**Background**

Builders of plotters, laser engravers, dispensers and light gantries want a ready-made axis to bolt down and drive with their own motor. We need a compact belt-driven linear module, supplied without motor, switches or cables. We are a small maker of linear axes and sell through dealers, who also do the repairs. We expect to sell 3,000 a year.

**Goals**

- 500 mm stroke, lying flat on a frame.
- 15 kg payload, its centre of gravity up to 50 mm above the carriage face.
- 100 N thrust from a NEMA 23 stepper of 2.2 N m, and travel at 1 m/s.
- Return to a position within 0.15 mm.
- A dealer changes the belt with hand tools while the rail stays bolted down.
- Works cost near 70 euros, for a dealer price of about 200.

**Constraints**

- At most 800 mm long, 95 mm wide with its shaft end, and 60 mm high. Mass at most 2.6 kg, since a second axis may carry it.
- The body is 45 mm wide, to suit existing frames and motor brackets.
- Frame: two rows of M4 screws, 32 mm apart. Standard 7 mm square nuts must go in without dismantling the module.
- Motor bracket: four M5 screws on 40 x 12 mm, centred on the shaft, the 40 mm along the travel. The coupling needs 18 mm of free 12 mm shaft.
- Tool plates: M5 on 62 x 69 mm and 54 x 20 mm, the second figure along the travel.
- Limit switches fix with M4 anywhere along either side.
- Indoors, with paper and wood dust.
- Two fitters assemble every axis with hand tools and a small press. There is no time for selecting or hand-fitting pieces.

# The design

**What 15 kg and 100 N do to the axis**

The payload weighs 150 N. The worst case adds the full thrust at its centre of gravity, 50 mm above the carriage. With the carriage face 53 mm above the base and the belt at 36.4 mm, the lever is 66.6 mm, so the tipping moment is 100 N x 66.6 mm = 6.7 N m.

A stalled motor is the worst case for the belt. On a pulley of 11.94 mm pitch radius, 2.2 N m gives 184 N. With 100 N of pretension the tight run carries at most about 285 N, and both runs together pull on a shaft with at most 385 N.

**Guiding a carriage on a 45 mm body**

Two 12 mm rods held only at their ends would be simple. Under 150 N at the middle of a 600 mm span they sag 75 x 600³ / (48 x 210,000 x 1,018) = 1.6 mm. A ground ball rail with its block is stiff enough, but would take a large share of 70 euros.

I choose two hardened 6 mm rods, 33 mm apart, held along their whole length in an aluminium profile. Its lips reach 1.3 mm past the rod centres and are rolled shut. Four bought track rollers, 17 mm across, run on the outer sides. Along the travel they stand 45 to 46 mm apart.

Tipping puts 6.7 N m / 45 mm / 2 = 74 N on a roller, and weight adds 37.5 N. The groove touches the rod at 25 degrees, so 111 N of vertical load becomes 111 / tan 25° = 240 N radially, against a static rating of 850 N, before preload. The same 111 N acts 10.5 mm from the roller's axis and tips it with 1.2 N m.

**Taking up play without matched pieces**

The rollers on one side screw straight into the carriage. Those on the other side hang from eccentric nuts with 0.5 mm throw. The roller screw clamps roller and shim to the nut's sleeve only, so it is tightened for good on the bench and the nut still turns. Two M3 set screws in each nut then press on a washer and squeeze the 4 mm deck between washer and shim. A roller at its static limit tries to turn the nut with 850 N x 0.5 mm = 0.43 N m. At an estimated 1.6 kN the grip is 1,600 N x 0.15 x (5.5 + 4.5) mm = 2.4 N m.

**Two belt runs in a low rail**

The working run lies between the rods; the return run goes through the profile's hollow, where the frame cannot touch it. This settles the pulley. Twenty teeth of 3 mm pitch would lift the return run's teeth to 16.5 mm above the base, into the screw-port bosses that begin at 15.9 mm. Thirty teeth would ask 1.4 N m for 100 N. Twenty-five teeth ask 1.2 N m and move 75 mm a turn, so 1 m/s is 800 rpm. The belt is 15 mm wide, polyurethane with steel cords for low stretch.

**Tension without a longer module**

A sliding idler housing would need its own guide and make the two ends different, with more dies to pay for. I tension at the carriage instead. Both belt ends sit in anchors let into its end notches. Two M4 screws draw each anchor in, with 3.5 mm to go once the belt is just taut.

The belt pulls 11.1 mm below these screws, which gives 285 N x 11.1 mm = 3.2 N m. A hardened 5 mm pin, bonded in the anchor and sliding in the carriage, takes that in bending at about 260 MPa. Nine ribs in the anchor mesh with the belt, some 32 N each before friction. A clamp presses on the belt's back through two M3 screws. At 0.4 N m each gives 0.4 / (0.2 x 0.003) = 670 N.

**Housings that open at the shaft**

In a one-piece housing the shaft would have to be pushed through a loose pulley, with bearing retainers where the motor bracket sits. I split both housings through the shaft axis. The shaft set is finished on the bench and laid into the belt's loop, and a cap closes it in. Belt pull presses the bearings into the body, so the cap screws do not carry it.

The 40 mm bracket pattern sets the length: its holes lie 20 mm from the axis in both halves, which makes the body 30 mm and the cap 28 mm long. The bearings are 6901, 12 x 24 x 6. A 28 mm bearing would break into the cap's cored screw holes, 13.8 mm from the axis plane. Each bearing takes about 193 N against roughly 1.4 kN static.

Bearing seats are 24.01 mm, and the cap's lie 0.02 mm deeper so that its screws cannot pinch the rings. The rod ends locate the body on the profile; two dowels locate the cap. Nothing is fitted by hand.

**Shaft sets**

The pulley is pressed against a 15 mm collar, one bearing against the collar's other side, and the second bearing against a spacer. The drive shaft has a 4 mm key: 2.2 N m / 6 mm = 367 N on 1.5 x 12 mm of hub flank is 20 MPa. The set is symmetrical about the belt, so it can be laid in with the long end on either side. Both shafts are stainless steel, turned and ground.

**Tools that 3,000 a year can carry**

- Profile: extruded 6063-T6, sawn, faced and tapped. One die gives the slots, hollow and rod seats. The rail is bought with its rods already rolled in, since that step needs its own fixture.
- Carriage and belt clamps: sawn from extrusions and milled. The extruded section already holds the carriage's tunnel and top recess.
- Housings and anchors: die-cast A380, 6,000 of each a year. Milling the deep pockets from solid would not suit the cost aim. Casting asks for draft, but slides form the housing sides, so brackets sit flat.
- Roller screws: cold-headed, hardened and ground. Eccentric nuts and spacers: turned. Felts: die-cut. Guide rods: cut from hardened, ground shafting.
- Bought: rollers, bearings, pulleys, belt, pins, key, washers, square nuts and all other screws.

**Building it and changing the belt**

The rail comes with its rods rolled in. The finished carriage goes on first, and its eccentric nuts are set and locked. The belt is threaded and the bodies go on, each with four M4 screws inside the pulley pocket. The side nuts go in after the first body and before the second, which shuts them in. Shaft sets and caps follow, then the anchors, which are drawn in evenly.

For a new belt the dealer draws out the anchors, then takes off motor bracket, caps and shaft sets. The bodies stay, and their lower window flares to the size of the profile's hollow, so the belt's tip meets no step.

There are no cables. The user's switches fix to eight M4 nuts in the side slots.

**Check against the brief**

- Stroke: met, 504 mm between the housings. With 15 kg and 100 N, a full move takes about 75 mm to reach 1 m/s and 75 mm to brake, which leaves 500 - 2 x 75 = 350 mm at full speed. The 2 mm to spare at each end is no braking distance, and the housings are not buffers: a carriage that has lost its position can strike them at 1 m/s. Switches that are to stop it in time must act at least 75 mm before the ends, which leaves at most 504 - 2 x 75 = 354 mm between them. The instructions give these limits and warn of the hard ends. That doesn't settle it: 15 kg at 1 m/s strikes with 7.5 J, and end buffers aren't in the model yet. They must be added, for which 800 - 716 = 84 mm of length is left, or housings and rollers must be shown to survive the blow before release.
- Payload: to be tested. The worst roller's 240 N is well under 850 N, but that rating is radial and does not cover the 1.2 N m that tips the roller.
- Thrust: met at low speed, 1.2 of 2.2 N m before drag. At 1 m/s it depends on the motor's torque at 800 rpm; to be tested.
- Repeatability: to be tested.
- Size: met, 716 x 82 x 53 mm against 800 x 95 x 60 mm. Mass: met by estimate, 2.3 of 2.6 kg.
- Body, shaft, tool and bracket patterns: met, with 21.5 mm of free shaft. A NEMA 23 motor, about 57 mm square, reaches 28.5 - 24.5 = 4 mm below the base, so buyers must still be asked whether their frames leave it room. The side slots have no felt plugs at their ends: a plug that reaches 8.5 mm over the housing and stands 4.5 mm proud would lie under a bracket with 5 mm of edge round its screws. The housing bodies shut the nuts in without them.
- Frame and switch fixing: met. The side slots are free from housing to housing, and base nuts enter through notches in the housings. Each nut bears on only about 16 mm² of slot lip, where 2,500 N would already press with 2,500 N / 16 mm² = about 155 MPa. The instructions therefore limit the M4 screws in the slots to 1.5 N m, which gives 1.5 / (0.2 x 0.004) = 1,875 N and about 117 MPa, against a yield strength of about 170 MPa for 6063-T6.
- Belt change: met in the layout.
- Assembly by two fitters: to be shown, and possible only with the rail bought with its rods already rolled in, since rolling the lips shut needs its own fixture. Its price is still to be asked, and samples and release wait for it. The rest goes together with hand tools and a small press, without selecting pieces. Whether two fitters keep up with 3,000 a year isn't shown; a trial build must be timed.
- Dust: to be tested. The rollers are sealed and felts wipe the rods, but the upper belt run lies open. The shaft bearings are listed as plain 6901, the open type, and must be ordered with seals.
- Cost: not costed; the sum against 70 euros has to be made before release. Rollers on plain rods, cast housings alike at both ends, and extruded sections serve it.

The axis does not lock itself. Upright use needs a braked motor.

design.py (build123d, millimetres) builds the pieces and their assembly, and ends with product, the parts list, where each made piece names the folder of its shop programs. Its other words: bodies: what moves as one, the first standing still; joins: how the copies of a body hold; joints: a tree, each at 0 in the pose drawn; flexible: thin and springy; stops: copies that meet at the end of a range; couples: gears, screws, belts and cables; order: each copy with the way it comes from, and how far; show: about six seconds of the product at work; stands: false if it is held, hung or bolted down; mounted: what a wall, door or bench holds; set: formed after fitting; in_place: wound, tied or threaded where it sits; carries: the load of its use; yearly: how many are made in a year; spec: the ratings, loads, sizes and flows of such a product; tools: tool points with their payload. Part 1 of 2:

FILE: design.py
"""Belt-driven linear module, 45 mm class, 500 mm stroke, without motor.

Sizes are given for the module standing on its base: x along the shafts, y along the travel, z up from the base."""
import math

from build123d import *


# Screws: diameter, pitch, tap drill and clearance hole
M3, M4, M5 = 3, 4, 5
PITCH = {M3: 0.5, M4: 0.7, M5: 0.8}
TAP_DRILL = {M3: 2.5, M4: 3.3, M5: 4.2}
CLEARANCE = {M3: 3.2, M4: 4.3}
SOCKET_HEAD = {M3: (5.5, 2.5), M4: (7, 3)}  # ISO 4762: head diameter, key
FLAT_HEAD_D, FLAT_HEAD_KEY, COUNTERSINK_D = 6.72, 2, 6.8  # ISO 10642 M3
NUT_FLATS, NUT_H = 7, 2.2  # square nut DIN 562 M4
DRILL_POINT = 140
LEAD_IN = 0.3
EDGE_R, SMALL_R = 1, 0.4

# Profile
WIDTH = 45
PROFILE_L = 600
SHOULDER_Z = 29
PROFILE_WALL = 2
RELIEF_W, RELIEF_DEPTH = 8, 0.6
SLOT_ROOM_W, SLOT_ROOM_DEPTH = 7.4, 3.6  # T-slots for DIN 562 M4 square nuts
SLOT_THROAT, SLOT_SEAT_R = 4.3, 0.2  # the lips close in behind the mouth, and give the nut a wide, flat seat
BASE_ROOM_DEPTH = 5  # deeper in the base, so that a nut can turn in from a housing's notch
SLOT_LIP = 1.8
BASE_SLOT_X, BASE_SLOT_W = 16, 5
SIDE_SLOT_Z, SIDE_SLOT_W = 13, 4.5
CHANNEL_W, CHANNEL_Z = 22, 32
HOLLOW_W = 20.4  # way of the belt's return run
PORT_X, PORT_Z = 6.5, (19.5, 27.5)  # M4 screw ports
PORT_BOSS_R, PORT_SLIT, PORT_THREAD = 3.6, 1.8, 17

# Guide rods
ROD_D, ROD_X, ROD_Z = 6, 16.5, 36
ROD_PROUD = 3  # the ends dowel the housings
ROD_CHAMFER = 0.5
HOLDER_R, HOLDER_BACK_R, HOLDER_LIP = 4.5, 3.5, 1.3  # the lips reach past the rod's centre, and are rolled shut on it

# Housings: built with the shaft along x, y toward the carriage and z away from the seam
SHAFT_Z = 24.5
HOUSING_H, HOUSING_MID = 45, -1.5
BODY_L, CAP_L = 30, 28
SEAM_CHAMFER = 0.3
DRAFT_OUT, DRAFT_IN, DRAFT_SHORT = 0.9, 2, 1.5
CAST_STOCK = 0.4
CORED_HOLE_D = 4.5  # for M4, at the narrow end
CORNER_PITCH, SCALLOP_Z, SCALLOP_R = 36, 12, 4.5
CORNER_THREAD, CORNER_DRILL = 10, 12.5
OPENING_D = 22
BRACKET_HOLE_Z, BRACKET_HOLE_PITCH = 20, 12  # M5 for a NEMA 23 motor's bracket, on 40 x 12 over both halves
BRACKET_HOLE_DEPTH = 13  # right through the side wall
POCKET_W, POCKET_H, POCKET_R, POCKET_FLOOR_R = 28, 38, 4, 1.5
NOTCH_WALL, PAD_ROOT_R = 1.5, 0.8  # a pad in the pocket's corner covers each notch
CAP_POCKET_W, CAP_BAY_H = 23, 21  # clear of the scallops
BODY_FLOOR, CAP_FLOOR = 5, 3.5
WINDOW_W, WINDOW_H = 19, 5  # for the belt
FUNNEL_DROP = 2.5  # the return run's window reaches lower by this, and flares to the profile's hollow
SCREW_SEAT_D, SCREW_SEAT_SINK = 8, 0.4  # milled and left bare under the body screws' heads
DOWEL_D, DOWEL_L, DOWEL_Y = 2.5, 10, -14.5  # ISO 8734 m6; two set the cap on the body
DOWEL_SLIP_D, DOWEL_DRILL_D, DOWEL_DEPTH, DOWEL_DRILL_DEPTH = 2.52, 2.4, 5.5, 6.5  # H7 in the body, sliding in the cap
NOTCH_L, NOTCH_R = 7.5, 3  # nuts drop into the base slots here
ROD_SOCKET_D, ROD_SOCKET_DEPTH = 6.03, 3.5
ROD_SOCKET_SLACK = 0.8  # one socket is a slot, for the extrusion's tolerance between the rods

# Shaft sets
SHAFT_D, SHAFT_CHAMFER = 12, 0.5
SEAT_D, SHAFT_END_D = 12.003, 11.99  # j5 under the bearings, h7 for the coupling
SHAFT_LONG, SHAFT_SHORT = 44, 26  # from the middle
DRIVE_CENTRE_D, IDLER_CENTRE_D = 1.5, 2.5  # centre holes
BEARING_D, BEARING_W, BEARING_RING_D, BEARING_GAP = 24, 6, 15.8, 0.3  # 6901
BEARING_X = 19.5  # outer face
BEARING_BORE, BEARING_FLOAT = 24.01, 0.15  # H7, and the end float at each lip
CAP_SEAT_SINK = 0.02  # the cap's seats lie just so much deeper that they never pinch the bearings
KEY_B, KEY_L, KEY_SHAFT_DEPTH, KEY_HUB_DEPTH, KEY_CHAMFER = 4, 16, 2.5, 1.8, 0.2  # DIN 6885 A
PULLEY_TEETH, PULLEY_W, PULLEY_L = 25, 17, 20  # HTD 3M, 75 mm a turn; between its flanges and overall
PULLEY_SEAT_D, PULLEY_SEAT_L = 12.02, 16  # p6 in H7; shorter than the pulley, so that the key enters first
GROOVE_DEPTH, GROOVE_R, TOOTH_TIP_R = 1.28, 0.95, 0.3  # HTD 3M
FLANGE_D, FLANGE_T, FLANGE_FLARE, FLANGE_BOSS_D = 28, 0.8, 0.5, 19
COLLAR_D, SPACER_BORE = 15, 12.1  # the shaft's collar and the spacer touch the inner rings only
COLLAR_L = BEARING_X - BEARING_W - PULLEY_L / 2
UNDERCUT_D, UNDERCUT_W = 11.6, 1.3  # run-out for the grinding wheel at each side of the collar
SHAFT_Y = PROFILE_L / 2 + BODY_L

# Belt, HTD 3M
BELT_PITCH, BELT_W = 3, 15
BELT_TEETH = 461
BELT_BACK, BELT_LAND = 0.8, 0.38  # outside and inside the pitch line
BELT_TOOTH = [(0.35, 1.15), (0.65, 0.94), (0.88, 0.55), (1.1, 0)]  # half a tooth: along the belt, below the land
LEAD = PULLEY_TEETH * BELT_PITCH
PITCH_R = LEAD / (2 * math.pi)
BELT_L = BELT_TEETH * BELT_PITCH
BELT_GAP = 4 * SHAFT_Y + LEAD - BELT_L  # between its two ends, under the carriage

# Carriage: built with z = 0 on the underside of its deck
CARRIAGE_L, CARRIAGE_W = 96, 76
DECK_Z, DECK_T, LAND_T, SKIRT_H = 41.5, 9.5, 11.5, 9.5
RECESS_W, TUNNEL_W = 34, 41
CARRIAGE_CHAMFER = 1.5
END_NOTCH_L = 20
BAY_X, BAY_L, BAY_R = 36.3, 72, 4  # the rollers' pockets
WIPER_Y, WIPER_X, WIPER_EYE_D, WIPER_THROAT = 42, 28, 6.6, 5
TOOL_HOLE_GRIDS = [(62, 69), (54, 20)]  # M5
TOOL_THREAD, TOOL_DRILL = 8, 10.5
CARRIAGE_Y = -145.5  # where it stands on the profile
HALF_STROKE = (PROFILE_L - CARRIAGE_L) / 2

# Track rollers SG15, 5 x 17 x 8, for 6 mm rods
ROLLER_D, ROLLER_W, ROLLER_REACH = 17, 8, 10.5
ROLLER_RING_D, ROLLER_SEAL_D, ROLLER_SEAL_T, ROLLER_SEAL_SINK = 8, 13, 0.5, 0.2
ARCH_R, CONTACT_ANGLE = 3.2, 25  # pointed-arch groove
ROLLER_X, ROLLER_Y = ROD_X + ROLLER_REACH, 23
SHIM_D, SHIM_T = 10, 1  # DIN 988
SEAT_Z = ROD_Z + ROLLER_W / 2 + SHIM_T - DECK_Z
STUD_HEAD_D, STUD_HEAD_H, STUD_KEY, STUD_SOCKET_DEPTH = 7.5, 2.5, 3, 1.8
STUD_L, STUD_PLAIN, STUD_SHANK_D = 19, 11, 4.99  # the shank is ground to g6, and runs through roller and shim into a pilot
STUD_NECK_D, STUD_NECK_L, STUD_CONE_L = 4.48, 1.5, 0.5  # the rolled thread's run-out
PILOT_D, PILOT_DEPTH = 5.02, 3.5  # reamed, ahead of the thread in carriage and eccentric nuts
ECCENTRIC_D, ECCENTRIC_SINK, ECCENTRIC_HOLE_R, SPANNER_HOLE_D = 16, 2, 5.6, 2.5
ECCENTRIC_H, SLEEVE_D, THROW, ECCENTRIC_PLAY, SPANNER_HOLE_DEPTH = 4.8, 8, 0.5, 0.04, 3.5
WASHER_D, WASHER_T, ECCENTRIC_FLOAT = 14, 1, 0.2  # DIN 988, under the set screws; the nut turns freely until they take up the float
ECCENTRIC_L = LAND_T - ECCENTRIC_SINK - SEAT_Z  # over head and sleeve
ECCENTRIC_FLOOR = ECCENTRIC_SINK + ECCENTRIC_H + ECCENTRIC_FLOAT + WASHER_T  # below the lands

# Belt anchors and clamps: built with y = 0 on the outer face, +y into the carriage, z as the carriage
ANCHOR_W, ANCHOR_L = 33.6, 12
ANCHOR_SCREW_Z, TENSION_SCREW_X, CLAMP_SCREW_X = 6, 12.5, 4.5
TENSION_THREAD, TENSION_DRILL = 14.5, 17
TROUGH_W, TROUGH_L, TROUGH_H, TROUGH_TOP = 20.8, 37.5, 8.7, -0.5  # runs on under the deck, between the rod holders
BELT_WAY_W, RIB_ROOT, RIB_TIP, TROUGH_ROOT_R = 16.8, 1.8, 0.7, 0.5
BELT_SCREW_YS = (19.5, 28.5)  # countersunk in the trough's floor; they draw the clamp's tongue down on the belt
BOSS_D, BELT_HOLE_D = 4.8, 5  # round each screw a boss, as high as the ribs, stands in a hole punched in the belt
PIN_D, PIN_L, PIN_Z = 5, 30, 3.6  # ISO 8734 m6; takes the belt's tipping moment off the tension screws
PIN_SEAT_D, PIN_GUIDE_D, PIN_DRILL_D = 5.02, 5.03, 4.8  # bonded in the anchor, sliding in the carriage
PIN_GUIDE_DEPTH, PIN_DRILL_DEPTH = 23, 24
CLAMP_W, CLAMP_T = 15.8, 4
CLAMP_NOSE, CLAMP_NOSE_Z, CLAMP_KNEE_Z, CLAMP_HEEL = 3, -1.5, 1.5, 1.5
CLAMP_HOLE_D = 3.6  # wide, so that the clamp settles on the belt
TONGUE_T, TONGUE_LEAD, BELT_SQUEEZE = 3.2, 0.5, 0.15
BELT_Z = SHAFT_Z + PITCH_R - DECK_Z
SOLE_Z = BELT_Z + BELT_BACK - BELT_SQUEEZE
ANCHOR_Y = BELT_GAP / 2 + TROUGH_L  # from the carriage's middle to their outer faces, with the belt taut

# Felts and slot nuts
WIPER_H, FELT_SQUEEZE = 10, 0.4
WIPER_PRESS = 1.2  # the tip wraps the rod well past the rollers' tracks
NUTS_A_SIDE, NUT_FIRST, NUT_PITCH = 4, 21.5, 8

# Screw lengths
HOUSING_SCREW_L, TENSION_SCREW_L, CLAMP_SCREW_L, BELT_SCREW_L, SET_SCREW_L = 20, 25, 10, 8, 5

HEIGHT = DECK_Z + LAND_T
SIDES = (1, -1)
ON_FLOOR = (Align.CENTER, Align.CENTER, Align.MIN)
FROM_TOP = (Align.CENTER, Align.CENTER, Align.MAX)
CORNER_HOLES = [(i * CORNER_PITCH / 2, HOUSING_MID + j * CORNER_PITCH / 2) for i in SIDES for j in SIDES]
DOWEL_HOLES = [(i * CORNER_PITCH / 2, DOWEL_Y) for i in SIDES]
PORT_HOLES = [(i * PORT_X, z - SHAFT_Z) for i in SIDES for z in PORT_Z]
ROD_SOCKET, ROD_SLOT = [(i * ROD_X, ROD_Z - SHAFT_Z) for i in SIDES]
TOOL_HOLES = [(i * w / 2, j * l / 2) for w, l in TOOL_HOLE_GRIDS for i in SIDES for j in SIDES]
FIXED_SEATS = [(ROLLER_X, j * ROLLER_Y) for j in SIDES]
ECCENTRIC_SEATS = [(-ROLLER_X, j * ROLLER_Y) for j in SIDES]


def rise(run, angle):
    return run * math.tan(math.radians(angle))


def drilled(d, depth, sized=0, sized_depth=0, mouth=LEAD_IN):
    """A blind hole from z = 0 down, with its drill point, its tapped or reamed length if it has one, and a countersunk mouth."""
    r, top_r = d / 2, (sized or d) / 2
    bore = [(top_r, -sized_depth), (r, -sized_depth)] if sized else []
    with BuildPart(mode=Mode.PRIVATE) as hole:
        with BuildSketch(Plane.XZ):
            Polygon((0, 0), (top_r + mouth, 0), (top_r, -mouth), *bore, (r, -depth), (0, -depth - rise(r, 90 - DRILL_POINT / 2)), align=None)
        revolve(axis=Axis.Z)
    return hole.part


def cored(d, length, draft=DRAFT_IN):
    """A cast hole along z, d across at z = 0, that widens with its draft."""
    with BuildPart(mode=Mode.PRIVATE) as hole:
        Cone(d / 2, d / 2 + rise(length, draft), length, align=ON_FLOOR)
    return hole.part


def sharp_corners(sketch):
    """The vertices of a sketch at which two edges meet at an angle."""
    corners = []
    for vertex in sketch.vertices():
        a, b = [edge.tangent_at(end) for edge in sketch.edges() for end in (0, 1) if (edge @ end - Vector(vertex)).length < 1e-5]
        if abs(a.dot(b)) < 0.95:
            corners.append(vertex)
    return corners


# ---------------------------------------------------------------- rail

def t_slot(mouth, room_depth):
    """With its mouth on y = 0 and its room toward +y."""
    right = [(mouth / 2, 0), (SLOT_THROAT / 2, SLOT_LIP), (SLOT_ROOM_W / 2, SLOT_LIP), (SLOT_ROOM_W / 2, SLOT_LIP + room_depth)]
    with BuildSketch(mode=Mode.PRIVATE) as slot:
        Polygon(*right, *[(-x, y) for x, y in right[::-1]], align=None)
        fillet(slot.vertices().group_by(Axis.Y)[1], SLOT_SEAT_R)
    return slot.sketch


def profile_section(opened=0):
    """opened: how far the lips stand off the rods as extruded, before they are rolled shut."""
    half, web = WIDTH / 2, BASE_SLOT_X - SLOT_ROOM_W / 2
    slot_floor, base_floor, holder_top = SLOT_LIP + SLOT_ROOM_DEPTH, SLOT_LIP + BASE_ROOM_DEPTH, ROD_Z + HOLDER_R + opened
    left_low = (Align.MIN, Align.MIN)
    with BuildSketch(mode=Mode.PRIVATE) as holder:  # the lips round one rod
        with Locations((CHANNEL_W / 2, SHOULDER_Z)):
            Rectangle(ROD_X - CHANNEL_W / 2, holder_top - SHOULDER_Z, align=left_low)
        fillet(holder.vertices().group_by(Axis.Y)[-1].sort_by(Axis.X)[0], HOLDER_BACK_R)
        with Locations((ROD_X, ROD_Z)):
            Circle(HOLDER_R + opened)
            Circle(ROD_D / 2 + opened, mode=Mode.SUBTRACT)
        with Locations((ROD_X + HOLDER_LIP, ROD_Z)):
            Rectangle(ROD_D, 2 * ROD_D, align=(Align.MIN, Align.CENTER), mode=Mode.SUBTRACT)
    with BuildSketch(mode=Mode.PRIVATE) as hollow:
        with Locations((0, RELIEF_DEPTH + PROFILE_WALL)):
            Rectangle(HOLLOW_W / 2, CHANNEL_Z - RELIEF_DEPTH - 2 * PROFILE_WALL, align=left_low)
        with Locations((PORT_X - PORT_BOSS_R, PORT_Z[0] - PORT_BOSS_R)):
            RectangleRounded(HOLLOW_W, CHANNEL_Z, PORT_BOSS_R, align=left_low, mode=Mode.SUBTRACT)
        with Locations(*[(PORT_X, z) for z in PORT_Z]):
            Circle(TAP_DRILL[M4] / 2)
            Rectangle(PORT_X, PORT_SLIT, align=(Align.MAX, Align.CENTER))
    with BuildSketch(mode=Mode.PRIVATE) as section:
        Rectangle(half, SHOULDER_Z, align=left_low)
        fillet(section.vertices().group_by(Axis.X)[-1], EDGE_R)
        Rectangle(CHANNEL_W / 2, CHANNEL_Z, align=left_low)
        add(holder.sketch)
        add(hollow.sketch, mode=Mode.SUBTRACT)
        Polygon((0, 0), (RELIEF_W / 2, 0), (RELIEF_W / 2 - RELIEF_DEPTH, RELIEF_DEPTH), (0, RELIEF_DEPTH), align=None, mode=Mode.SUBTRACT)
        with Locations((BASE_SLOT_X, 0)):
            add(t_slot(BASE_SLOT_W, BASE_ROOM_DEPTH), mode=Mode.SUBTRACT)
        with Locations((half, SIDE_SLOT_Z)):
            add(t_slot(SIDE_SLOT_W, SLOT_ROOM_DEPTH), rotation=90, mode=Mode.SUBTRACT)
        low, knee, top = base_floor + PROFILE_WALL, SIDE_SLOT_Z + SLOT_ROOM_W / 2 + PROFILE_WALL, SHOULDER_Z - PROFILE_WALL
        behind, outer = half - slot_floor - SLOT_LIP, half - PROFILE_WALL
        Polygon((web, low), (behind, low), (behind, knee), (outer, knee), (outer, top), (web, top), align=None, mode=Mode.SUBTRACT)  # side chamber
        mirror(about=Plane.YZ)
        fillet(sharp_corners(section), SMALL_R)
    return section.sketch


def make_profile(opened=0):
    with BuildPart() as profile:
        with BuildSketch(Plane.XZ):
            add(profile_section(opened))
        extrude(amount=PROFILE_L / 2, both=True)
        for end in SIDES:  # M4 threads in the ports
            with BuildSketch(Plane.XZ.offset(end * PROFILE_L / 2)):
                with Locations(*[(i * PORT_X, z) for i in SIDES for z in PORT_Z]):
                    Circle(M4 / 2)
            extrude(amount=-end * PORT_THREAD, mode=Mode.SUBTRACT)
    return profile.part


def make_guide_rod():
    with BuildPart() as rod:
        Cylinder(ROD_D / 2, PROFILE_L + 2 * ROD_PROUD)
        chamfer(rod.edges().filter_by(GeomType.CIRCLE), ROD_CHAMFER)
    return rod.part


# ---------------------------------------------------------------- housings

def housing_block(length):
    """The outside of a half as cast. Slides form the two sides, so only top and bottom have draft."""
    near, far = HOUSING_H / 2 + rise(CAST_STOCK, DRAFT_OUT), HOUSING_H / 2 - rise(length, DRAFT_OUT)
    with BuildPart(mode=Mode.PRIVATE) as block:
        with BuildSketch(Plane.YZ):
            with Locations((HOUSING_MID, 0)):
                Polygon((-near, -CAST_STOCK), (near, -CAST_STOCK), (far, length), (-far, length), align=None)
        extrude(amount=WIDTH / 2, both=True)
    return block.part


def pulley_pocket(sizes, depth):
    """The room for pulley and belt, with the cast half rounds for the bearings and the side openings."""
    with BuildPart(mode=Mode.PRIVATE) as pocket:
        for width, height in sizes:
            with BuildPart() as room:
                with BuildSketch(Plane.XY.offset(-CAST_STOCK)):
                    with Locations((0, HOUSING_MID)):
                        RectangleRounded(width, height, POCKET_R)
                extrude(amount=depth + CAST_STOCK, taper=DRAFT_IN)
                fillet(room.edges().group_by(Axis.Z)[-1], POCKET_FLOOR_R)
        for d, length in ((OPENING_D, WIDTH), (BEARING_D - 2 * CAST_STOCK, 2 * (BEARING_X - CAST_STOCK))):
            with BuildSketch(Plane.YZ):
                with BuildLine():
                    flare = d / 2 + rise(CAST_STOCK, 2 * DRAFT_IN)
                    Polyline((d / 2, 0), (flare, -CAST_STOCK), (-flare, -CAST_STOCK), (-d / 2, 0))
                    ThreePointArc((-d / 2, 0), (0, d / 2), (d / 2, 0))
                make_face()
            extrude(amount=length / 2, both=True)
    return pocket.part


def body_hollows():
    """All that the die's core forms in the body."""
    with BuildPart(mode=Mode.PRIVATE) as hollows:
        add(pulley_pocket([(POCKET_W, POCKET_H)], BODY_L - BODY_FLOOR))
        with BuildSketch(Plane.XY.offset(BODY_L - NOTCH_L - NOTCH_WALL)):  # pads over the notches
            with Locations(*[(i * BASE_SLOT_X, -SHAFT_Z) for i in SIDES]):
                RectangleRounded(SLOT_ROOM_W + 2 * NOTCH_WALL, 2 * (SLOT_LIP + BASE_ROOM_DEPTH + NOTCH_WALL), NOTCH_WALL)
        extrude(amount=NOTCH_L, taper=-2 * DRAFT_IN, mode=Mode.SUBTRACT)
        fillet(hollows.edges(Select.NEW), PAD_ROOT_R)
        with BuildSketch(Plane.XY.offset(BODY_L - BODY_FLOOR)):  # window for the belt's open run
            with Locations((0, PITCH_R)):
                RectangleRounded(WINDOW_W, WINDOW_H, POCKET_FLOOR_R)
        extrude(amount=BODY_FLOOR + CAST_STOCK, taper=2 * DRAFT_IN)
    return hollows.part


def belt_funnel():
    """The window for the return run: its mouth is as large as the profile's hollow, so that the belt's tip meets no step."""
    floor, roof = RELIEF_DEPTH + PROFILE_WALL - SHAFT_Z, PORT_Z[0] - PORT_BOSS_R - SHAFT_Z
    with BuildPart(mode=Mode.PRIVATE) as funnel:
        with BuildSketch(Plane.XY.offset(BODY_L - BODY_FLOOR)):
            with Locations((0, -PITCH_R - FUNNEL_DROP / 2)):
                RectangleRounded(WINDOW_W, WINDOW_H + FUNNEL_DROP, POCKET_FLOOR_R)
        with BuildSketch(Plane.XY.offset(BODY_L)):
            with Locations((0, (floor + roof) / 2)):
                RectangleRounded(HOLLOW_W, roof - floor, POCKET_FLOOR_R)
        loft(ruled=True)
        extrude(funnel.faces().sort_by(Axis.Z)[-1], amount=CAST_STOCK, taper=-2 * DRAFT_IN)
    return funnel.part


def cap_hollows():
    """All that the die's core forms in the cap."""
    with BuildPart(mode=Mode.PRIVATE) as hollows:
        add(pulley_pocket([(CAP_POCKET_W, POCKET_H), (POCKET_W, CAP_BAY_H)], CAP_L - CAP_FLOOR))
        with Locations(*[Location((x, y, SCALLOP_Z), (180, 0, 0)) for x, y in CORNER_HOLES]):
            add(cored(CORED_HOLE_D, SCALLOP_Z + CAST_STOCK))
    return hollows.part


def body_casting():
    flare = rise(NOTCH_L, DRAFT_IN)
    with BuildSketch(mode=Mode.PRIVATE) as notch:
        Polygon((-SLOT_ROOM_W / 2, -NOTCH_L), (SLOT_ROOM_W / 2, -NOTCH_L), (SLOT_ROOM_W / 2 + 2 * flare, NOTCH_L), (-SLOT_ROOM_W / 2 - 2 * flare, NOTCH_L), align=None)
        fillet(notch.vertices().group_by(Axis.Y)[0], NOTCH_R)
    with BuildPart(mode=Mode.PRIVATE) as body:
        add(housing_block(BODY_L + CAST_STOCK))
        fillet(body.edges().filter_by_position(Axis.Z, 0, BODY_L + CAST_STOCK), EDGE_R)
        add(body_hollows(), mode=Mode.SUBTRACT)
        add(belt_funnel(), mode=Mode.SUBTRACT)
        with Locations(*[(x, y, BODY_L - BODY_FLOOR) for x, y in PORT_HOLES]):
            add(cored(CORED_HOLE_D, BODY_FLOOR + CAST_STOCK, 2 * DRAFT_IN), mode=Mode.SUBTRACT)
        with BuildSketch(Location((0, SLOT_LIP + BASE_ROOM_DEPTH - SHAFT_Z, BODY_L), (90 - DRAFT_IN, 0, 0))):  # notches in line with the base slots
            with GridLocations(2 * BASE_SLOT_X, 0, 2, 1):
                add(notch.sketch)
        extrude(amount=HOUSING_H / 2, mode=Mode.SUBTRACT)
    return body.part


def cap_casting():
    with BuildPart(mode=Mode.PRIVATE) as cap:
        add(housing_block(CAP_L))
        with BuildSketch(Plane.XY.offset(SCALLOP_Z)):  # scallops for the screw heads
            with Locations(*[(x + math.copysign(SCALLOP_R, x), y + math.copysign(SCALLOP_R, y)) for x, y in CORNER_HOLES]):
                RectangleRounded(4 * SCALLOP_R, 4 * SCALLOP_R, SCALLOP_R)
        extrude(amount=CAP_L - SCALLOP_Z, taper=-DRAFT_SHORT, mode=Mode.SUBTRACT)
        skin = [face for face in cap.faces() if abs(face.center().X) > WIDTH / 2 - 0.1 or face.area > WIDTH * CAP_L / 2 and face.center().Z > 0]
        fillet([edge for face in skin for edge in face.edges() if edge.center().Z > 0], EDGE_R)
        add(cap_hollows(), mode=Mode.SUBTRACT)
    return cap.part


def machined_half(casting, dowel_hole_d, seat_sink=0):
    """What body and cap share: the faced seam with its dowel holes, the half seats for the bearings and the holes for a motor bracket."""
    with BuildPart(mode=Mode.PRIVATE) as half:
        add(casting)
        split(bisect_by=Plane.XY)
        with BuildSketch(Plane.XY):  # the chamfer that marks the seam
            with Locations((0, HOUSING_MID)):
                RectangleRounded(WIDTH - 2 * SEAM_CHAMFER, HOUSING_H - 2 * SEAM_CHAMFER, EDGE_R - SEAM_CHAMFER)
        extrude(amount=BODY_L + 1, taper=-45, mode=Mode.INTERSECT)
        with Locations(*[Location((x, y, 0), (180, 0, 0)) for x, y in DOWEL_HOLES]):
            add(drilled(DOWEL_DRILL_D, DOWEL_DRILL_DEPTH, dowel_hole_d, DOWEL_DEPTH), mode=Mode.SUBTRACT)
        with BuildSketch(Plane.YZ):  # half seats for 6901 bearings
            with Locations((0, seat_sink)):
                Circle(BEARING_BORE / 2)
                Rectangle(BEARING_BORE, BEARING_BORE, align=(Align.CENTER, Align.MAX))
        extrude(amount=BEARING_X + BEARING_FLOAT, both=True, mode=Mode.SUBTRACT)
        for side in SIDES:
            with Locations(Plane((side * WIDTH / 2, 0, BRACKET_HOLE_Z), x_dir=(0, 1, 0), z_dir=(side, 0, 0))):
                with GridLocations(BRACKET_HOLE_PITCH, 0, 2, 1):
                    CounterSinkHole(M5 / 2, M5 / 2 + LEAD_IN, BRACKET_HOLE_DEPTH, counter_sink_angle=90)
    return half.part


def make_housing_body():
    with BuildPart() as body:
        add(machined_half(body_casting(), DOWEL_D))
        split(bisect_by=Plane.XY.offset(BODY_L), keep=Keep.BOTTOM)  # the face on the profile is milled
        with BuildSketch(Plane.XY.offset(BODY_L - BODY_FLOOR)):  # seats for the body screws
            with Locations(*[(i * PORT_X, sum(PORT_Z) / 2 - SHAFT_Z) for i in SIDES]):
                SlotCenterToCenter(PORT_Z[1] - PORT_Z[0], SCREW_SEAT_D, rotation=90)
        extrude(amount=SCREW_SEAT_SINK, mode=Mode.SUBTRACT)
        with Locations(*[Location((x, y, 0), (180, 0, 0)) for x, y in CORNER_HOLES]):
            add(drilled(TAP_DRILL[M4], CORNER_DRILL, M4, CORNER_THREAD), mode=Mode.SUBTRACT)
        with BuildSketch(Plane.XY.offset(BODY_L)):  # sockets for the rods' ends
            with Locations(ROD_SOCKET):
                Circle(ROD_SOCKET_D / 2)
            with Locations(ROD_SLOT):
                SlotCenterToCenter(ROD_SOCKET_SLACK, ROD_SOCKET_D)
        extrude(amount=-ROD_SOCKET_DEPTH, mode=Mode.SUBTRACT)
        chamfer(body.edges(Select.LAST).group_by(Axis.Z)[-1], LEAD_IN)
    return body.part


def make_housing_cap():
    with BuildPart() as cap:
        add(machined_half(cap_casting(), DOWEL_SLIP_D, CAP_SEAT_SINK))
    return cap.part


# ---------------------------------------------------------------- shaft sets, built along z with the key toward +x

def shaft(low, high, centre_d):
    """The pulley is pressed against one side of the collar and a bearing against the other; the second bearing stops on the spacer."""
    with BuildPart(mode=Mode.PRIVATE) as part:
        Cylinder(SEAT_D / 2, 2 * BEARING_X)
        with Locations((0, 0, -low)):
            Cylinder(SHAFT_END_D / 2, low + high, align=ON_FLOOR)
        ends = part.faces().sort_by(Axis.Z)
        chamfer([ends[0].outer_wire().edge(), ends[-1].outer_wire().edge()], SHAFT_CHAMFER)
        with Locations((0, 0, PULLEY_L / 2)):  # the pulley's seat and the collar
            Cylinder(PULLEY_SEAT_D / 2, PULLEY_SEAT_L, align=FROM_TOP)
            Cylinder(COLLAR_D / 2, COLLAR_L, align=ON_FLOOR)
        with BuildSketch(Plane.XZ):  # undercuts
            with Locations((UNDERCUT_D / 2, PULLEY_L / 2 - UNDERCUT_W), (UNDERCUT_D / 2, PULLEY_L / 2 + COLLAR_L)):
                Rectangle(COLLAR_D - UNDERCUT_D, UNDERCUT_W, align=(Align.MIN, Align.MIN))
        revolve(axis=Axis.Z, mode=Mode.SUBTRACT)
        with Locations((0, 0, high), Location((0, 0, -low), (180, 0, 0))):
            Cone(0, centre_d / 2, rise(centre_d / 2, 60), align=FROM_TOP, mode=Mode.SUBTRACT)
    return part.part


def make_drive_shaft():
    with BuildPart() as part:
        add(shaft(SHAFT_SHORT, SHAFT_LONG, DRIVE_CENTRE_D))
        with BuildSketch(Plane.YZ.offset(SHAFT_D / 2 - KEY_SHAFT_DEPTH)):  # keyway
            SlotOverall(KEY_L, KEY_B, rotation=90)
        extrude(amount=SHAFT_D, mode=Mode.SUBTRACT)
    return part.part


def make_idler_shaft():
    with BuildPart() as part:
        add(shaft(BEARING_X, BEARING_X, IDLER_CENTRE_D))
    return part.part


def make_pulley():
    """A stock pulley with its two flanges staked on; a tooth stands over the keyway."""
    tip_r, face, end = PITCH_R - BELT_LAND, PULLEY_W / 2, PULLEY_L / 2
    flange = [(0, face), (tip_r, face), (FLANGE_D / 2, face + FLANGE_FLARE), (FLANGE_D / 2, face + FLANGE_FLARE + FLANGE_T),
              (tip_r, face + FLANGE_T), (FLANGE_BOSS_D / 2, face + FLANGE_T), (FLANGE_BOSS_D / 2, end), (0, end)]
    with BuildPart() as pulley:
        with BuildSketch() as teeth:
            Circle(tip_r)
            with PolarLocations(tip_r - GROOVE_DEPTH + GROOVE_R, PULLEY_TEETH, start_angle=180 / PULLEY_TEETH):
                Circle(GROOVE_R, mode=Mode.SUBTRACT)
            fillet(sharp_corners(teeth), TOOTH_TIP_R)
        extrude(amount=face, both=True)
        with BuildSketch(Plane.XZ):
            Polygon(*flange, align=None)
            mirror(about=Plane.XZ)
        revolve(axis=Axis.Z)
        with Locations((0, 0, end), Location((0, 0, -end), (180, 0, 0))):
            CounterSinkHole(SHAFT_D / 2, SHAFT_D / 2 + LEAD_IN, counter_sink_angle=90)
        Box(SHAFT_D / 2 + KEY_HUB_DEPTH, KEY_B, PULLEY_L, align=(Align.MIN, Align.CENTER, Align.CENTER), mode=Mode.SUBTRACT)
    return pulley.part


def make_pulley_spacer():
    """Between the pulley and the second bearing's inner ring."""
    with BuildPart() as spacer:
        Cylinder(COLLAR_D / 2, COLLAR_L, align=ON_FLOOR)
        with Locations((0, 0, COLLAR_L), Location((0, 0, 0), (180, 0, 0))):
            CounterSinkHole(SPACER_BORE / 2, SPACER_BORE / 2 + LEAD_IN, counter_sink_angle=90)
    return spacer.part


# ---------------------------------------------------------------- belt

BELT_TO_IDLER = SHAFT_Y - CARRIAGE_Y - BELT_GAP / 2
BELT_TO_DRIVE = BELT_TO_IDLER + LEAD / 2 + 2 * SHAFT_Y


def belt_legs():
    """The pitch line from end to end, as (length, curvature): to the idler, round it, back, round the drive pulley and to the carriage."""
    wrap = (LEAD / 2, -1 / PITCH_R)
    return [(BELT_TO_IDLER, 0), wrap, (2 * SHAFT_Y, 0), wrap, (SHAFT_Y + CARRIAGE_Y - BELT_GAP / 2, 0)]


def on_belt(s, h):
    """The point (y, z) that lies s along the pitch line and h toward the belt's back."""
    y, z, heading = CARRIAGE_Y + BELT_GAP / 2, SHAFT_Z + PITCH_R, 0
    for length, curvature in belt_legs():
        step = min(s, length)
        if curvature:
            turned = heading + step * curvature
            y, z, heading = y + (math.sin(turned) - math.sin(heading)) / curvature, z - (math.cos(turned) - math.cos(heading)) / curvature, turned
        else:
            y, z = y + step * math.cos(heading), z + step * math.sin(heading)
        s -= step
    return y - h * math.sin(heading), z + h * math.cos(heading)


def make_belt():
    """One open belt, as it lies with the carriage where it stands. Its two ends lie in the anchors, and travel with them."""
    tooth = [(-u, depth) for u, depth in BELT_TOOTH[::-1]] + BELT_TOOTH
    teeth = [on_belt((k + 0.5) * BELT_PITCH + u, -BELT_LAND - depth) for k in range(BELT_TEETH) for u, depth in tooth]
    toothed_side = [on_belt(0, BELT_BACK), on_belt(0, -BELT_LAND), *teeth, on_belt(BELT_L, -BELT_LAND), on_belt(BELT_L, BELT_BACK)]
    with BuildLine(mode=Mode.PRIVATE) as back:
        s = 0
        for leg, curvature in belt_legs():
            start, middle, end = [on_belt(s + f * leg, BELT_BACK) for f in (0, 0.5, 1)]
            ThreePointArc(start, middle, end) if curvature else Line(start, end)
            s += leg
    outline = Face(Wire([*back.edges(), *Wire.make_polygon(toothed_side, close=False).edges()]))
    with BuildPart() as belt:
        extrude(Plane.YZ.offset(-BELT_W / 2) * outline, amount=BELT_W, dir=(1, 0, 0), clean=False)
        with BuildSketch(Plane.XY.offset(SHAFT_Z + PITCH_R)):  # punched for the anchors' bosses
            with Locations(*[(0, CARRIAGE_Y + end * (ANCHOR_Y - y)) for end in SIDES for y in BELT_SCREW_YS]):
                Circle(BELT_HOLE_D / 2)
        extrude(amount=BELT_PITCH, both=True, clean=False, mode=Mode.SUBTRACT)
    return belt.part


def clamp_back(z):
    """y of the face on which the clamp is screwed; it leans with the die's draft."""
    return CLAMP_T - rise(DECK_T - z, DRAFT_IN)


def anchor_block(width, length, height):
    """The head or, with a negative height, the trough, drafted away from the parting at z = 0 and with stock on the outer face."""
    stock = CAST_STOCK + rise(DECK_T, DRAFT_SHORT)
    with BuildPart(mode=Mode.PRIVATE) as block:
        with BuildSketch():
            with Locations((0, -stock)):
                RectangleRounded(width, length + stock, EDGE_R, align=(Align.CENTER, Align.MIN))
        extrude(amount=height, taper=DRAFT_SHORT)
        fillet(block.edges().group_by(Axis.Z)[-1 if height > 0 else 0], SMALL_R)
    return block.part


def anchor_window():
    """The lower die rises through the trough's floor here, and forms the underside of the bridge over the clamp's tongue."""
    with BuildPart(mode=Mode.PRIVATE) as window:
        with BuildSketch(Plane.XY.offset(TROUGH_TOP)):
            start, half = clamp_back(TROUGH_TOP), BELT_WAY_W / 2
            Polygon((-half, start), (half, start), (half, ANCHOR_L), (-half, ANCHOR_L), align=None)
        with BuildSketch(Plane.XY.offset(TROUGH_TOP - TROUGH_H)):
            flare = rise(TROUGH_H, DRAFT_IN)
            Polygon((-half - flare, start - flare), (half + flare, start - flare), (half + flare, ANCHOR_L + flare), (-half - flare, ANCHOR_L + flare), align=None)
        loft(ruled=True)
        fillet(window.edges().group_by(Axis.Z)[-1].filter_by(Axis.Y), TROUGH_ROOT_R)
    return window.part


def belt_way():
    """The room for clamp and belt end, before and behind the bridge. Ribs across its floor mesh with the belt's teeth."""
    land, top, near, far = BELT_Z - BELT_LAND, DECK_T + 1, -1, TROUGH_L + 1
    floor, root, tip = land - GROOVE_DEPTH, RIB_ROOT / 2, RIB_TIP / 2
    rib = [(root, floor), (tip, land), (-tip, land), (-root, floor)]
    ribs = [(TROUGH_L - k * BELT_PITCH + y, z) for k in range(1, math.ceil(TROUGH_L / BELT_PITCH)) for y, z in rib]
    bridge = [(clamp_back(top), top), (clamp_back(BELT_Z), BELT_Z), (ANCHOR_L + rise(TROUGH_TOP - BELT_Z, DRAFT_IN), BELT_Z), (ANCHOR_L, TROUGH_TOP), (ANCHOR_L, 0)]
    with BuildPart(mode=Mode.PRIVATE) as way:
        with BuildSketch(Plane.YZ):
            Polygon((near, top), *bridge, (far, 0), (far, floor), *ribs, (near, floor), align=None)
        extrude(amount=BELT_WAY_W, both=True)
        with BuildSketch(Plane.XZ) as across:
            low, high = [BELT_WAY_W / 2 + rise(z - TROUGH_TOP, DRAFT_IN) for z in (floor, top)]
            Polygon((-low, floor), (low, floor), (high, top), (-high, top), align=None)
            fillet(across.vertices().group_by(Axis.Y)[0], TROUGH_ROOT_R)
        extrude(amount=far, both=True, mode=Mode.INTERSECT)
    return way.part


def anchor_casting():
    with BuildPart(mode=Mode.PRIVATE) as anchor:
        add(anchor_block(TROUGH_W, TROUGH_L, -TROUGH_H))
        with BuildSketch(Plane.YZ):  # clear of the carriage's deck
            with Locations((ANCHOR_L, TROUGH_TOP)):
                RectangleRounded(TROUGH_L, DECK_T, TROUGH_ROOT_R, align=(Align.MIN, Align.MIN))
        extrude(amount=ANCHOR_W, both=True, mode=Mode.SUBTRACT)
        with BuildSketch(Plane.XZ):  # fillets under the head
            Rectangle(TROUGH_W + 2 * TROUGH_ROOT_R, TROUGH_ROOT_R, align=(Align.CENTER, Align.MAX))
            with Locations(*[(i * (TROUGH_W / 2 + TROUGH_ROOT_R), -TROUGH_ROOT_R) for i in SIDES]):
                Circle(TROUGH_ROOT_R, mode=Mode.SUBTRACT)
        extrude(amount=-ANCHOR_L)
        add(anchor_block(ANCHOR_W, ANCHOR_L, DECK_T))
        add(belt_way(), mode=Mode.SUBTRACT)
        add(anchor_window(), mode=Mode.SUBTRACT)
        with BuildSketch(Plane.XY.offset(BELT_Z - BELT_LAND)):  # bosses for the belt screws
            with Locations(*[(0, y) for y in BELT_SCREW_YS]):
                Circle(BOSS_D / 2)
        extrude(amount=-2 * GROOVE_DEPTH, taper=-DRAFT_IN)
    return anchor.part


def make_belt_anchor():
    with BuildPart() as anchor:
        add(anchor_casting())
        split(bisect_by=Plane.XZ, keep=Keep.BOTTOM)
        with Locations(Plane.XZ):
            with Locations(*[(i * TENSION_SCREW_X, ANCHOR_SCREW_Z) for i in SIDES]):
                CounterSinkHole(CLEARANCE[M4] / 2, CLEARANCE[M4] / 2 + LEAD_IN, counter_sink_angle=90)
            with Locations(*[(i * CLAMP_SCREW_X, ANCHOR_SCREW_Z) for i in SIDES]):
                Hole(M3 / 2)
            with Locations((0, PIN_Z, -clamp_back(PIN_Z))):
                CounterSinkHole(PIN_SEAT_D / 2, PIN_SEAT_D / 2 + LEAD_IN, counter_sink_angle=90)
        with Locations(*[Location((0, y, -TROUGH_H), (180, 0, 0)) for y in BELT_SCREW_YS]):
            CounterSinkHole(CLEARANCE[M3] / 2, COUNTERSINK_D / 2, counter_sink_angle=90)
    return anchor.part


def clamp_section():
    """y and z: a plate with a flared nose, and a hidden tongue that passes under the anchor's bridge and presses the belt into the ribs."""
    top = SOLE_Z + TONGUE_T
    tongue = [(clamp_back(top), top), (TROUGH_L, top), (TROUGH_L, SOLE_Z + TONGUE_LEAD), (TROUGH_L - BELT_PITCH / 2, SOLE_Z)]
    with BuildSketch(mode=Mode.PRIVATE) as section:
        with BuildLine():
            Polyline((-CLAMP_NOSE, CLAMP_NOSE_Z), (0, CLAMP_KNEE_Z), (0, DECK_T), (CLAMP_T, DECK_T), *tongue, (CLAMP_HEEL, SOLE_Z))
            TangentArc((CLAMP_HEEL, SOLE_Z), (-CLAMP_NOSE, CLAMP_NOSE_Z), tangent=(-1, 0))
        make_face()
        fillet(sharp_corners(section), SMALL_R)
    return section.sketch


def make_belt_clamp():
    with BuildPart() as clamp:
        with BuildSketch(Plane.YZ):
            add(clamp_section())
        extrude(amount=CLAMP_W / 2, both=True)
        with Locations(Plane.XZ):
            with Locations(*[(i * CLAMP_SCREW_X, ANCHOR_SCREW_Z) for i in SIDES]):
                Hole(CLAMP_HOLE_D / 2)
        with Locations(*[Location((0, y, SOLE_Z), (180, 0, 0)) for y in BELT_SCREW_YS]):
            CounterSinkHole(M3 / 2, M3 / 2 + LEAD_IN / 2, counter_sink_angle=90)
    return clamp.part


# ---------------------------------------------------------------- carriage

def carriage_section(top=LAND_T):
    half, cut = CARRIAGE_W / 2, CARRIAGE_CHAMFER
    right = [(TUNNEL_W / 2, 0), (TUNNEL_W / 2, -SKIRT_H), (half, -SKIRT_H),
             (half, LAND_T - cut), (half - cut - top + LAND_T, top), (RECESS_W / 2, top), (RECESS_W / 2, DECK_T)]
    with BuildSketch(mode=Mode.PRIVATE) as section:
        Polygon(*right, *[(-x, z) for x, z in right[::-1]], align=None)
        fillet(section.vertices().filter_by(lambda v: v.Y <= DECK_T), SMALL_R)
    return section.sketch


def make_carriage():
    with BuildPart() as carriage:
        with BuildSketch(Plane.XZ):
            add(carriage_section())
        extrude(amount=CARRIAGE_L / 2, both=True)
        with BuildSketch() as plan:  # chamfered corners and a notch for each belt anchor
            Rectangle(CARRIAGE_W, CARRIAGE_L)
            chamfer(plan.vertices(), CARRIAGE_CHAMFER)
            with GridLocations(0, CARRIAGE_L, 1, 2):
                Rectangle(RECESS_W, 2 * END_NOTCH_L, mode=Mode.SUBTRACT)
        extrude(amount=LAND_T, both=True, mode=Mode.INTERSECT)
        with BuildSketch(Plane.XY.offset(SEAT_Z)):  # pockets for rollers and wipers
            RectangleRounded(2 * BAY_X, BAY_L, BAY_R)
            with GridLocations(0, 2 * WIPER_Y, 1, 2):
                Rectangle(2 * WIPER_X, WIPER_THROAT)
            with GridLocations(2 * WIPER_X, 2 * WIPER_Y, 2, 2):
                Circle(WIPER_EYE_D / 2)
        extrude(amount=-SKIRT_H, mode=Mode.SUBTRACT)
        with Locations(Plane.XY.offset(LAND_T)):
            with Locations(*TOOL_HOLES):
                add(drilled(TAP_DRILL[M5], TOOL_DRILL, M5, TOOL_THREAD), mode=Mode.SUBTRACT)
            with Locations(*FIXED_SEATS):
                CounterSinkHole(M5 / 2, M5 / 2 + LEAD_IN, counter_sink_angle=90)
            with Locations(*ECCENTRIC_SEATS):
                CounterBoreHole(SLEEVE_D / 2, ECCENTRIC_D / 2, ECCENTRIC_FLOOR)
                CounterSinkHole(ECCENTRIC_D / 2, ECCENTRIC_D / 2 + LEAD_IN, ECCENTRIC_SINK, counter_sink_angle=90)
        with Locations(*[Location((x, y, SEAT_Z), (180, 0, 0)) for x, y in FIXED_SEATS]):  # pilots for the roller screws
            CounterSinkHole(PILOT_D / 2, PILOT_D / 2 + LEAD_IN, PILOT_DEPTH, counter_sink_angle=90)
        for end in SIDES:
            wall = Plane((0, end * (CARRIAGE_L / 2 - END_NOTCH_L), 0), x_dir=(-end, 0, 0), z_dir=(0, end, 0))
            with Locations(wall):
                with Locations(*[(i * TENSION_SCREW_X, ANCHOR_SCREW_Z) for i in SIDES]):
                    add(drilled(TAP_DRILL[M4], TENSION_DRILL, M4, TENSION_THREAD), mode=Mode.SUBTRACT)
                with Locations((0, PIN_Z)):
                    add(drilled(PIN_DRILL_D, PIN_DRILL_DEPTH, PIN_GUIDE_D, PIN_GUIDE_DEPTH), mode=Mode.SUBTRACT)
    return carriage.part


def make_eccentric_nut():
    """Stands on its sleeve, which passes through the deck and carries shim and roller, off centre toward -y.

    The roller screw clamps these to the sleeve alone, so a pin spanner can still turn the nut.
    Two set screws then press on the thrust washer, and squeeze the deck between washer and shim.
    """
    with BuildPart() as nut:
        Cylinder((SLEEVE_D - ECCENTRIC_PLAY) / 2, ECCENTRIC_L, align=ON_FLOOR)
        with Locations((0, 0, ECCENTRIC_L)):
            Cylinder((ECCENTRIC_D - ECCENTRIC_PLAY) / 2, ECCENTRIC_H, align=FROM_TOP)
        ends = nut.edges().filter_by(GeomType.CIRCLE).group_by(Axis.Z)
        chamfer(ends[0] + ends[-1] + ends[1].sort_by(SortBy.RADIUS)[-1:], LEAD_IN)
        with Locations(Location((0, -THROW, 0), (180, 0, 0))):
            CounterSinkHole(PILOT_D / 2, PILOT_D / 2 + LEAD_IN / 2, PILOT_DEPTH, counter_sink_angle=90)
        with Locations(Plane.XY.offset(ECCENTRIC_L)):
            with Locations((0, -THROW)):
                CounterSinkHole(M5 / 2, M5 / 2 + LEAD_IN, counter_sink_angle=90)
            with PolarLocations(ECCENTRIC_HOLE_R, 2):
                CounterSinkHole(M3 / 2, M3 / 2 + LEAD_IN / 2, counter_sink_angle=90)
            with PolarLocations(ECCENTRIC_HOLE_R, 2, start_angle=90):
                add(drilled(SPANNER_HOLE_D, SPANNER_HOLE_DEPTH, mouth=LEAD_IN / 2), mode=Mode.SUBTRACT)
    return nut.part

def make_roller_screw():
    with BuildPart() as screw:
        Cylinder(STUD_HEAD_D / 2, STUD_HEAD_H, align=ON_FLOOR)
        fillet(screw.edges().group_by(Axis.Z)[-1], SMALL_R)
        Cylinder(STUD_SHANK_D / 2, STUD_PLAIN, align=FROM_TOP)
        with Locations((0, 0, -STUD_PLAIN)):
            Cone(STUD_NECK_D / 2, STUD_SHANK_D / 2, STUD_CONE_L, align=FROM_TOP)
            Cylinder(STUD_NECK_D / 2, STUD_NECK_L, align=FROM_TOP)
        with Locations((0, 0, -STUD_L)):
            Cylinder(M5 / 2, STUD_L - STUD_PLAIN - STUD_NECK_L, align=ON_FLOOR)
        chamfer(screw.edges().group_by(Axis.Z)[0], PITCH[M5] / 2)
        with BuildSketch(Plane.XY.offset(STUD_HEAD_H)):
            RegularPolygon(STUD_KEY / 2, 6, major_radius=False)
        extrude(amount=-STUD_SOCKET_DEPTH, mode=Mode.SUBTRACT)
    return screw.part


def make_wiper():
    """Origin in the eye of its pocket; the felt is a little larger all round, and its tongue presses on the rod."""
    with BuildPart() as wiper:
        with BuildSketch() as outline:
            Circle(WIPER_EYE_D / 2 + FELT_SQUEEZE)
            Rectangle(WIPER_X - ROD_X - ROD_D / 2 + WIPER_PRESS, WIPER_THROAT + 2 * FELT_SQUEEZE, align=(Align.MAX, Align.CENTER))
            fillet(sharp_corners(outline), EDGE_R)
        extrude(amount=WIPER_H)
    return wiper.part


# ---------------------------------------------------------------- bought parts

def ring(outside, inside, height, edge=0):
    with BuildPart() as part:
        Cylinder(outside / 2, height, align=ON_FLOOR)
        if edge:
            chamfer(part.edges().filter_by(GeomType.CIRCLE), edge)
        Hole(inside / 2)
    return part.part


def make_bearing_inner_ring():
    return ring(BEARING_RING_D, SHAFT_D, BEARING_W)


def make_bearing_outer_ring():
    return ring(BEARING_D, BEARING_RING_D + 2 * BEARING_GAP, BEARING_W, LEAD_IN)


def make_roller_shim():
    return ring(SHIM_D, M5 + 0.06, SHIM_T)


def make_thrust_washer():
    return ring(WASHER_D, SLEEVE_D + 0.06, WASHER_T)


def make_roller_inner_ring():
    return ring(ROLLER_RING_D, M5, ROLLER_W)


def make_roller_seal():
    return ring(ROLLER_SEAL_D, ROLLER_RING_D + 0.2, ROLLER_SEAL_T)


def make_roller_outer_ring():
    shift, angle = ARCH_R - ROD_D / 2, math.radians(CONTACT_ANGLE)
    with BuildSketch(mode=Mode.PRIVATE) as arch:
        for side, mode in zip(SIDES, (Mode.ADD, Mode.INTERSECT)):
            with Locations((ROLLER_REACH + shift * math.cos(angle), ROLLER_W / 2 + side * shift * math.sin(angle))):
                Circle(ARCH_R, mode=mode)
    with BuildPart() as roller:
        with BuildSketch(Plane.XZ) as section:
            with Locations((ROLLER_RING_D / 2 + 0.1, 0)):
                Rectangle((ROLLER_D - ROLLER_RING_D) / 2 - 0.1, ROLLER_W, align=(Align.MIN, Align.MIN))
            fillet(section.vertices().group_by(Axis.X)[-1], SMALL_R)
            add(arch.sketch, mode=Mode.SUBTRACT)
            with Locations((0, 0), (0, ROLLER_W)):
                Rectangle(ROLLER_SEAL_D, 2 * (ROLLER_SEAL_SINK + ROLLER_SEAL_T), mode=Mode.SUBTRACT)
        revolve(axis=Axis.Z)
    return roller.part


def make_key():
    with BuildPart() as key:
        with BuildSketch():
            SlotOverall(KEY_L, KEY_B)
        extrude(amount=KEY_B)
        chamfer(key.edges().group_by(Axis.Z)[0] + key.edges().group_by(Axis.Z)[-1], KEY_CHAMFER)
    return key.part


def dowel(d, length):
    """ISO 8734; it stands on its leading end."""
    lead = d / 6
    with BuildPart() as pin:
        Cone(d / 2 - rise(lead, 15), d / 2, lead, align=ON_FLOOR)
        with Locations((0, 0, lead)):
            Cylinder(d / 2, length - lead, align=ON_FLOOR)
        fillet(pin.edges().group_by(Axis.Z)[-1], lead / 2)
    return pin.part


def make_guide_pin():
    return dowel(PIN_D, PIN_L)


def make_cap_dowel():
    return dowel(DOWEL_D, DOWEL_L)


def socket_screw(d, length):
    head_d, key = SOCKET_HEAD[d]
    with BuildPart() as screw:
        Cylinder(head_d / 2, d, align=ON_FLOOR)
        chamfer(screw.edges().group_by(Axis.Z)[-1], d / 10)
        Cylinder(d / 2, length, align=FROM_TOP)
        chamfer(screw.edges().group_by(Axis.Z)[0], d / 8)
        with BuildSketch(Plane.XY.offset(d)):
            RegularPolygon(key / 2, 6, major_radius=False)
        extrude(amount=-0.55 * d, mode=Mode.SUBTRACT)
    return screw.part


def make_housing_screw():
    return socket_screw(M4, HOUSING_SCREW_L)


def make_tension_screw():
    return socket_screw(M4, TENSION_SCREW_L)


def make_clamp_screw():
    return socket_screw(M3, CLAMP_SCREW_L)


def make_belt_screw():
    with BuildPart() as screw:
        Cylinder(M3 / 2, BELT_SCREW_L, align=FROM_TOP)
        chamfer(screw.edges().group_by(Axis.Z)[0], M3 / 10)
        Cone(M3 / 2, FLAT_HEAD_D / 2, (FLAT_HEAD_D - M3) / 2, align=FROM_TOP)
        with BuildSketch():
            RegularPolygon(FLAT_HEAD_KEY / 2, 6, major_radius=False)
        extrude(amount=-0.4 * M3, mode=Mode.SUBTRACT)
    return screw.part


def make_set_screw():
    with BuildPart() as screw:
        Cylinder(M3 / 2, SET_SCREW_L, align=FROM_TOP)
        chamfer(screw.edges().group_by(Axis.Z)[0], M3 / 8)
        with BuildSketch():
            RegularPolygon(M3 / 4, 6, major_radius=False)
        extrude(amount=-2, mode=Mode.SUBTRACT)
    return screw.part


def make_slot_nut():
    with BuildPart() as nut:
        with BuildSketch():
            Rectangle(NUT_FLATS, NUT_FLATS)
            Circle(M4 / 2, mode=Mode.SUBTRACT)
        extrude(amount=NUT_H)
    return nut.part


# ---------------------------------------------------------------- places

ON_BACK = Location((0, 0, HEIGHT), (0, 180, 0))
ENDS = [ON_BACK * Rot(0, 0, turn) for turn in (0, 180)]  # the drive end, then the idler end
BODIES = [end * Location((0, -SHAFT_Y, SHAFT_Z), (90, 180, 0)) for end in ENDS]
CAPS = [end * Location((0, -SHAFT_Y, SHAFT_Z), (90, 0, 0)) for end in ENDS]
SHAFTS = [ON_BACK * Plane((0, y, SHAFT_Z), x_dir=(0, 0, up), z_dir=(1, 0, 0)).location * Rot(0, 0, 360 * (s % BELT_PITCH) / LEAD)
          for y, up, s in ((-SHAFT_Y, -1, BELT_TO_DRIVE), (SHAFT_Y, 1, BELT_TO_IDLER))]  # turned into mesh with the belt
SHAFT_SIDES = [place * Rot(turn, 0, 0) for place in SHAFTS for turn in (0, 180)]
CARRIAGE = ON_BACK * Pos(0, CARRIAGE_Y, DECK_Z)
ANCHORS = [CARRIAGE * Rot(0, 0, turn) * Pos(0, -ANCHOR_Y, 0) for turn in (0, 180)]
ECCENTRICS = [CARRIAGE * Location((x, y, SEAT_Z), (0, 0, 0 if y > 0 else 180)) for x, y in ECCENTRIC_SEATS]
ROLLER_AXES = FIXED_SEATS + [(x, y - math.copysign(THROW, y)) for x, y in ECCENTRIC_SEATS]
ROLLERS = [CARRIAGE * Location((x, y, SEAT_Z - SHIM_T), (180, 0, 0)) for x, y in ROLLER_AXES]
WIPERS = [CARRIAGE * Rot(0, 0, turn) * Pos(WIPER_X, j * WIPER_Y, SEAT_Z - WIPER_H) for turn in (0, 180) for j in SIDES]
NUT_X = WIDTH / 2 - SLOT_LIP - SLOT_SEAT_R
NUT_Z = SIDE_SLOT_Z + (SLOT_ROOM_W - NUT_FLATS) / 2  # lying on the slot's wall
NUTS = [ON_BACK * Plane((i * NUT_X, PROFILE_L / 2 - NUT_FIRST - k * NUT_PITCH, NUT_Z), x_dir=(0, 1, 0), z_dir=(-i, 0, 0)).location
        for i in SIDES for k in range(NUTS_A_SIDE)]

if __name__ == "__main__":
    rod, nut = make_guide_rod(), make_slot_nut()
    body, cap, cap_dowel, housing_screw = make_housing_body(), make_housing_cap(), make_cap_dowel(), make_housing_screw()
    pulley, spacer = make_pulley(), make_pulley_spacer()
    bearing_inner, bearing_outer = make_bearing_inner_ring(), make_bearing_outer_ring()
    roller_inner, roller_outer, roller_seal = make_roller_inner_ring(), make_roller_outer_ring(), make_roller_seal()
    shim, roller_screw, wiper = make_roller_shim(), make_roller_screw(), make_wiper()
    eccentric, washer, set_screw = make_eccentric_nut(), make_thrust_washer(), make_set_screw()
    anchor, guide_pin, clamp = make_belt_anchor(), make_guide_pin(), make_belt_clamp()
    tension_screw, clamp_screw, belt_screw = make_tension_screw(), make_clamp_screw(), make_belt_screw()
    assembly = Compound(children=[
        ON_BACK * make_profile(),  # Profile-1
        *[ON_BACK * Location((i * ROD_X, 0, ROD_Z), (90, 0, 0)) * rod for i in SIDES],  # Guide rod
        *[place * nut for place in NUTS],  # Slot nut
        *[place * body for place in BODIES],  # Housing body
        *[place * Location((x, y, BODY_L - BODY_FLOOR + SCREW_SEAT_SINK), (180, 0, 0)) * housing_screw for place in BODIES for x, y in PORT_HOLES],  # Body screw
        *[place * Pos(x, y, -DOWEL_L / 2) * cap_dowel for place in BODIES for x, y in DOWEL_HOLES],  # Cap dowel
        *[place * cap for place in CAPS],  # Housing cap
        *[place * Pos(x, y, SCALLOP_Z) * housing_screw for place in CAPS for x, y in CORNER_HOLES],  # Cap screw
        SHAFTS[0] * make_drive_shaft(),  # Drive shaft-1
        SHAFTS[1] * make_idler_shaft(),  # Idler shaft-1
        SHAFTS[0] * Location((SHAFT_D / 2 - KEY_SHAFT_DEPTH, 0, 0), (0, 90, 0)) * make_key(),  # Key-1
        *[place * pulley for place in SHAFTS],  # Pulley
        *[place * Pos(0, 0, -PULLEY_L / 2 - COLLAR_L) * spacer for place in SHAFTS],  # Pulley spacer
        *[place * Pos(0, 0, BEARING_X - BEARING_W) * bearing_inner for place in SHAFT_SIDES],  # Bearing inner ring
        *[place * Pos(0, 0, BEARING_X - BEARING_W) * bearing_outer for place in SHAFT_SIDES],  # Bearing outer ring
        ON_BACK * make_belt(),  # Belt-1
        CARRIAGE * make_carriage(),  # Carriage-1
        *[place * eccentric for place in ECCENTRICS],  # Eccentric nut
        *[CARRIAGE * Pos(x, y, LAND_T - ECCENTRIC_FLOOR) * washer for x, y in ECCENTRIC_SEATS],  # Thrust washer
        *[place * Pos(i * ECCENTRIC_HOLE_R, 0, ECCENTRIC_L) * set_screw for place in ECCENTRICS for i in SIDES],  # Set screw
        *[place * Pos(0, 0, -SHIM_T) * shim for place in ROLLERS],  # Roller shim
        *[place * roller_inner for place in ROLLERS],  # Roller inner ring
        *[place * roller_outer for place in ROLLERS],  # Roller outer ring
        *[place * Pos(0, 0, z) * roller_seal for place in ROLLERS for z in (ROLLER_SEAL_SINK, ROLLER_W - ROLLER_SEAL_SINK - ROLLER_SEAL_T)],  # Roller seal
        *[place * Pos(0, 0, ROLLER_W) * roller_screw for place in ROLLERS],  # Roller screw
        *[place * wiper for place in WIPERS],  # Wiper
        *[place * anchor for place in ANCHORS],  # Belt anchor
        *[place * Location((0, CLAMP_T + PIN_L, PIN_Z), (90, 0, 0)) * guide_pin for place in ANCHORS],  # Guide pin
        *[place * clamp for place in ANCHORS],  # Belt clamp
        *[place * Location((0, y, (COUNTERSINK_D - FLAT_HEAD_D) / 2 - TROUGH_H), (180, 0, 0)) * belt_screw for place in ANCHORS for y in BELT_SCREW_YS],  # Belt screw
        *[place * Location((i * TENSION_SCREW_X, 0, ANCHOR_SCREW_Z), (90, 0, 0)) * tension_screw for place in ANCHORS for i in SIDES],  # Tension screw
        *[place * Location((i * CLAMP_SCREW_X, 0, ANCHOR_SCREW_Z), (90, 0, 0)) * clamp_screw for place in ANCHORS for i in SIDES],  # Clamp screw
    ])


def copies(name, *numbers):
    return [f"{name}-{n}" for n in numbers]


def point(place):
    return list(place.position)


def put(names, way, travel):
    return {"put": names, "from": way, "travel": travel}
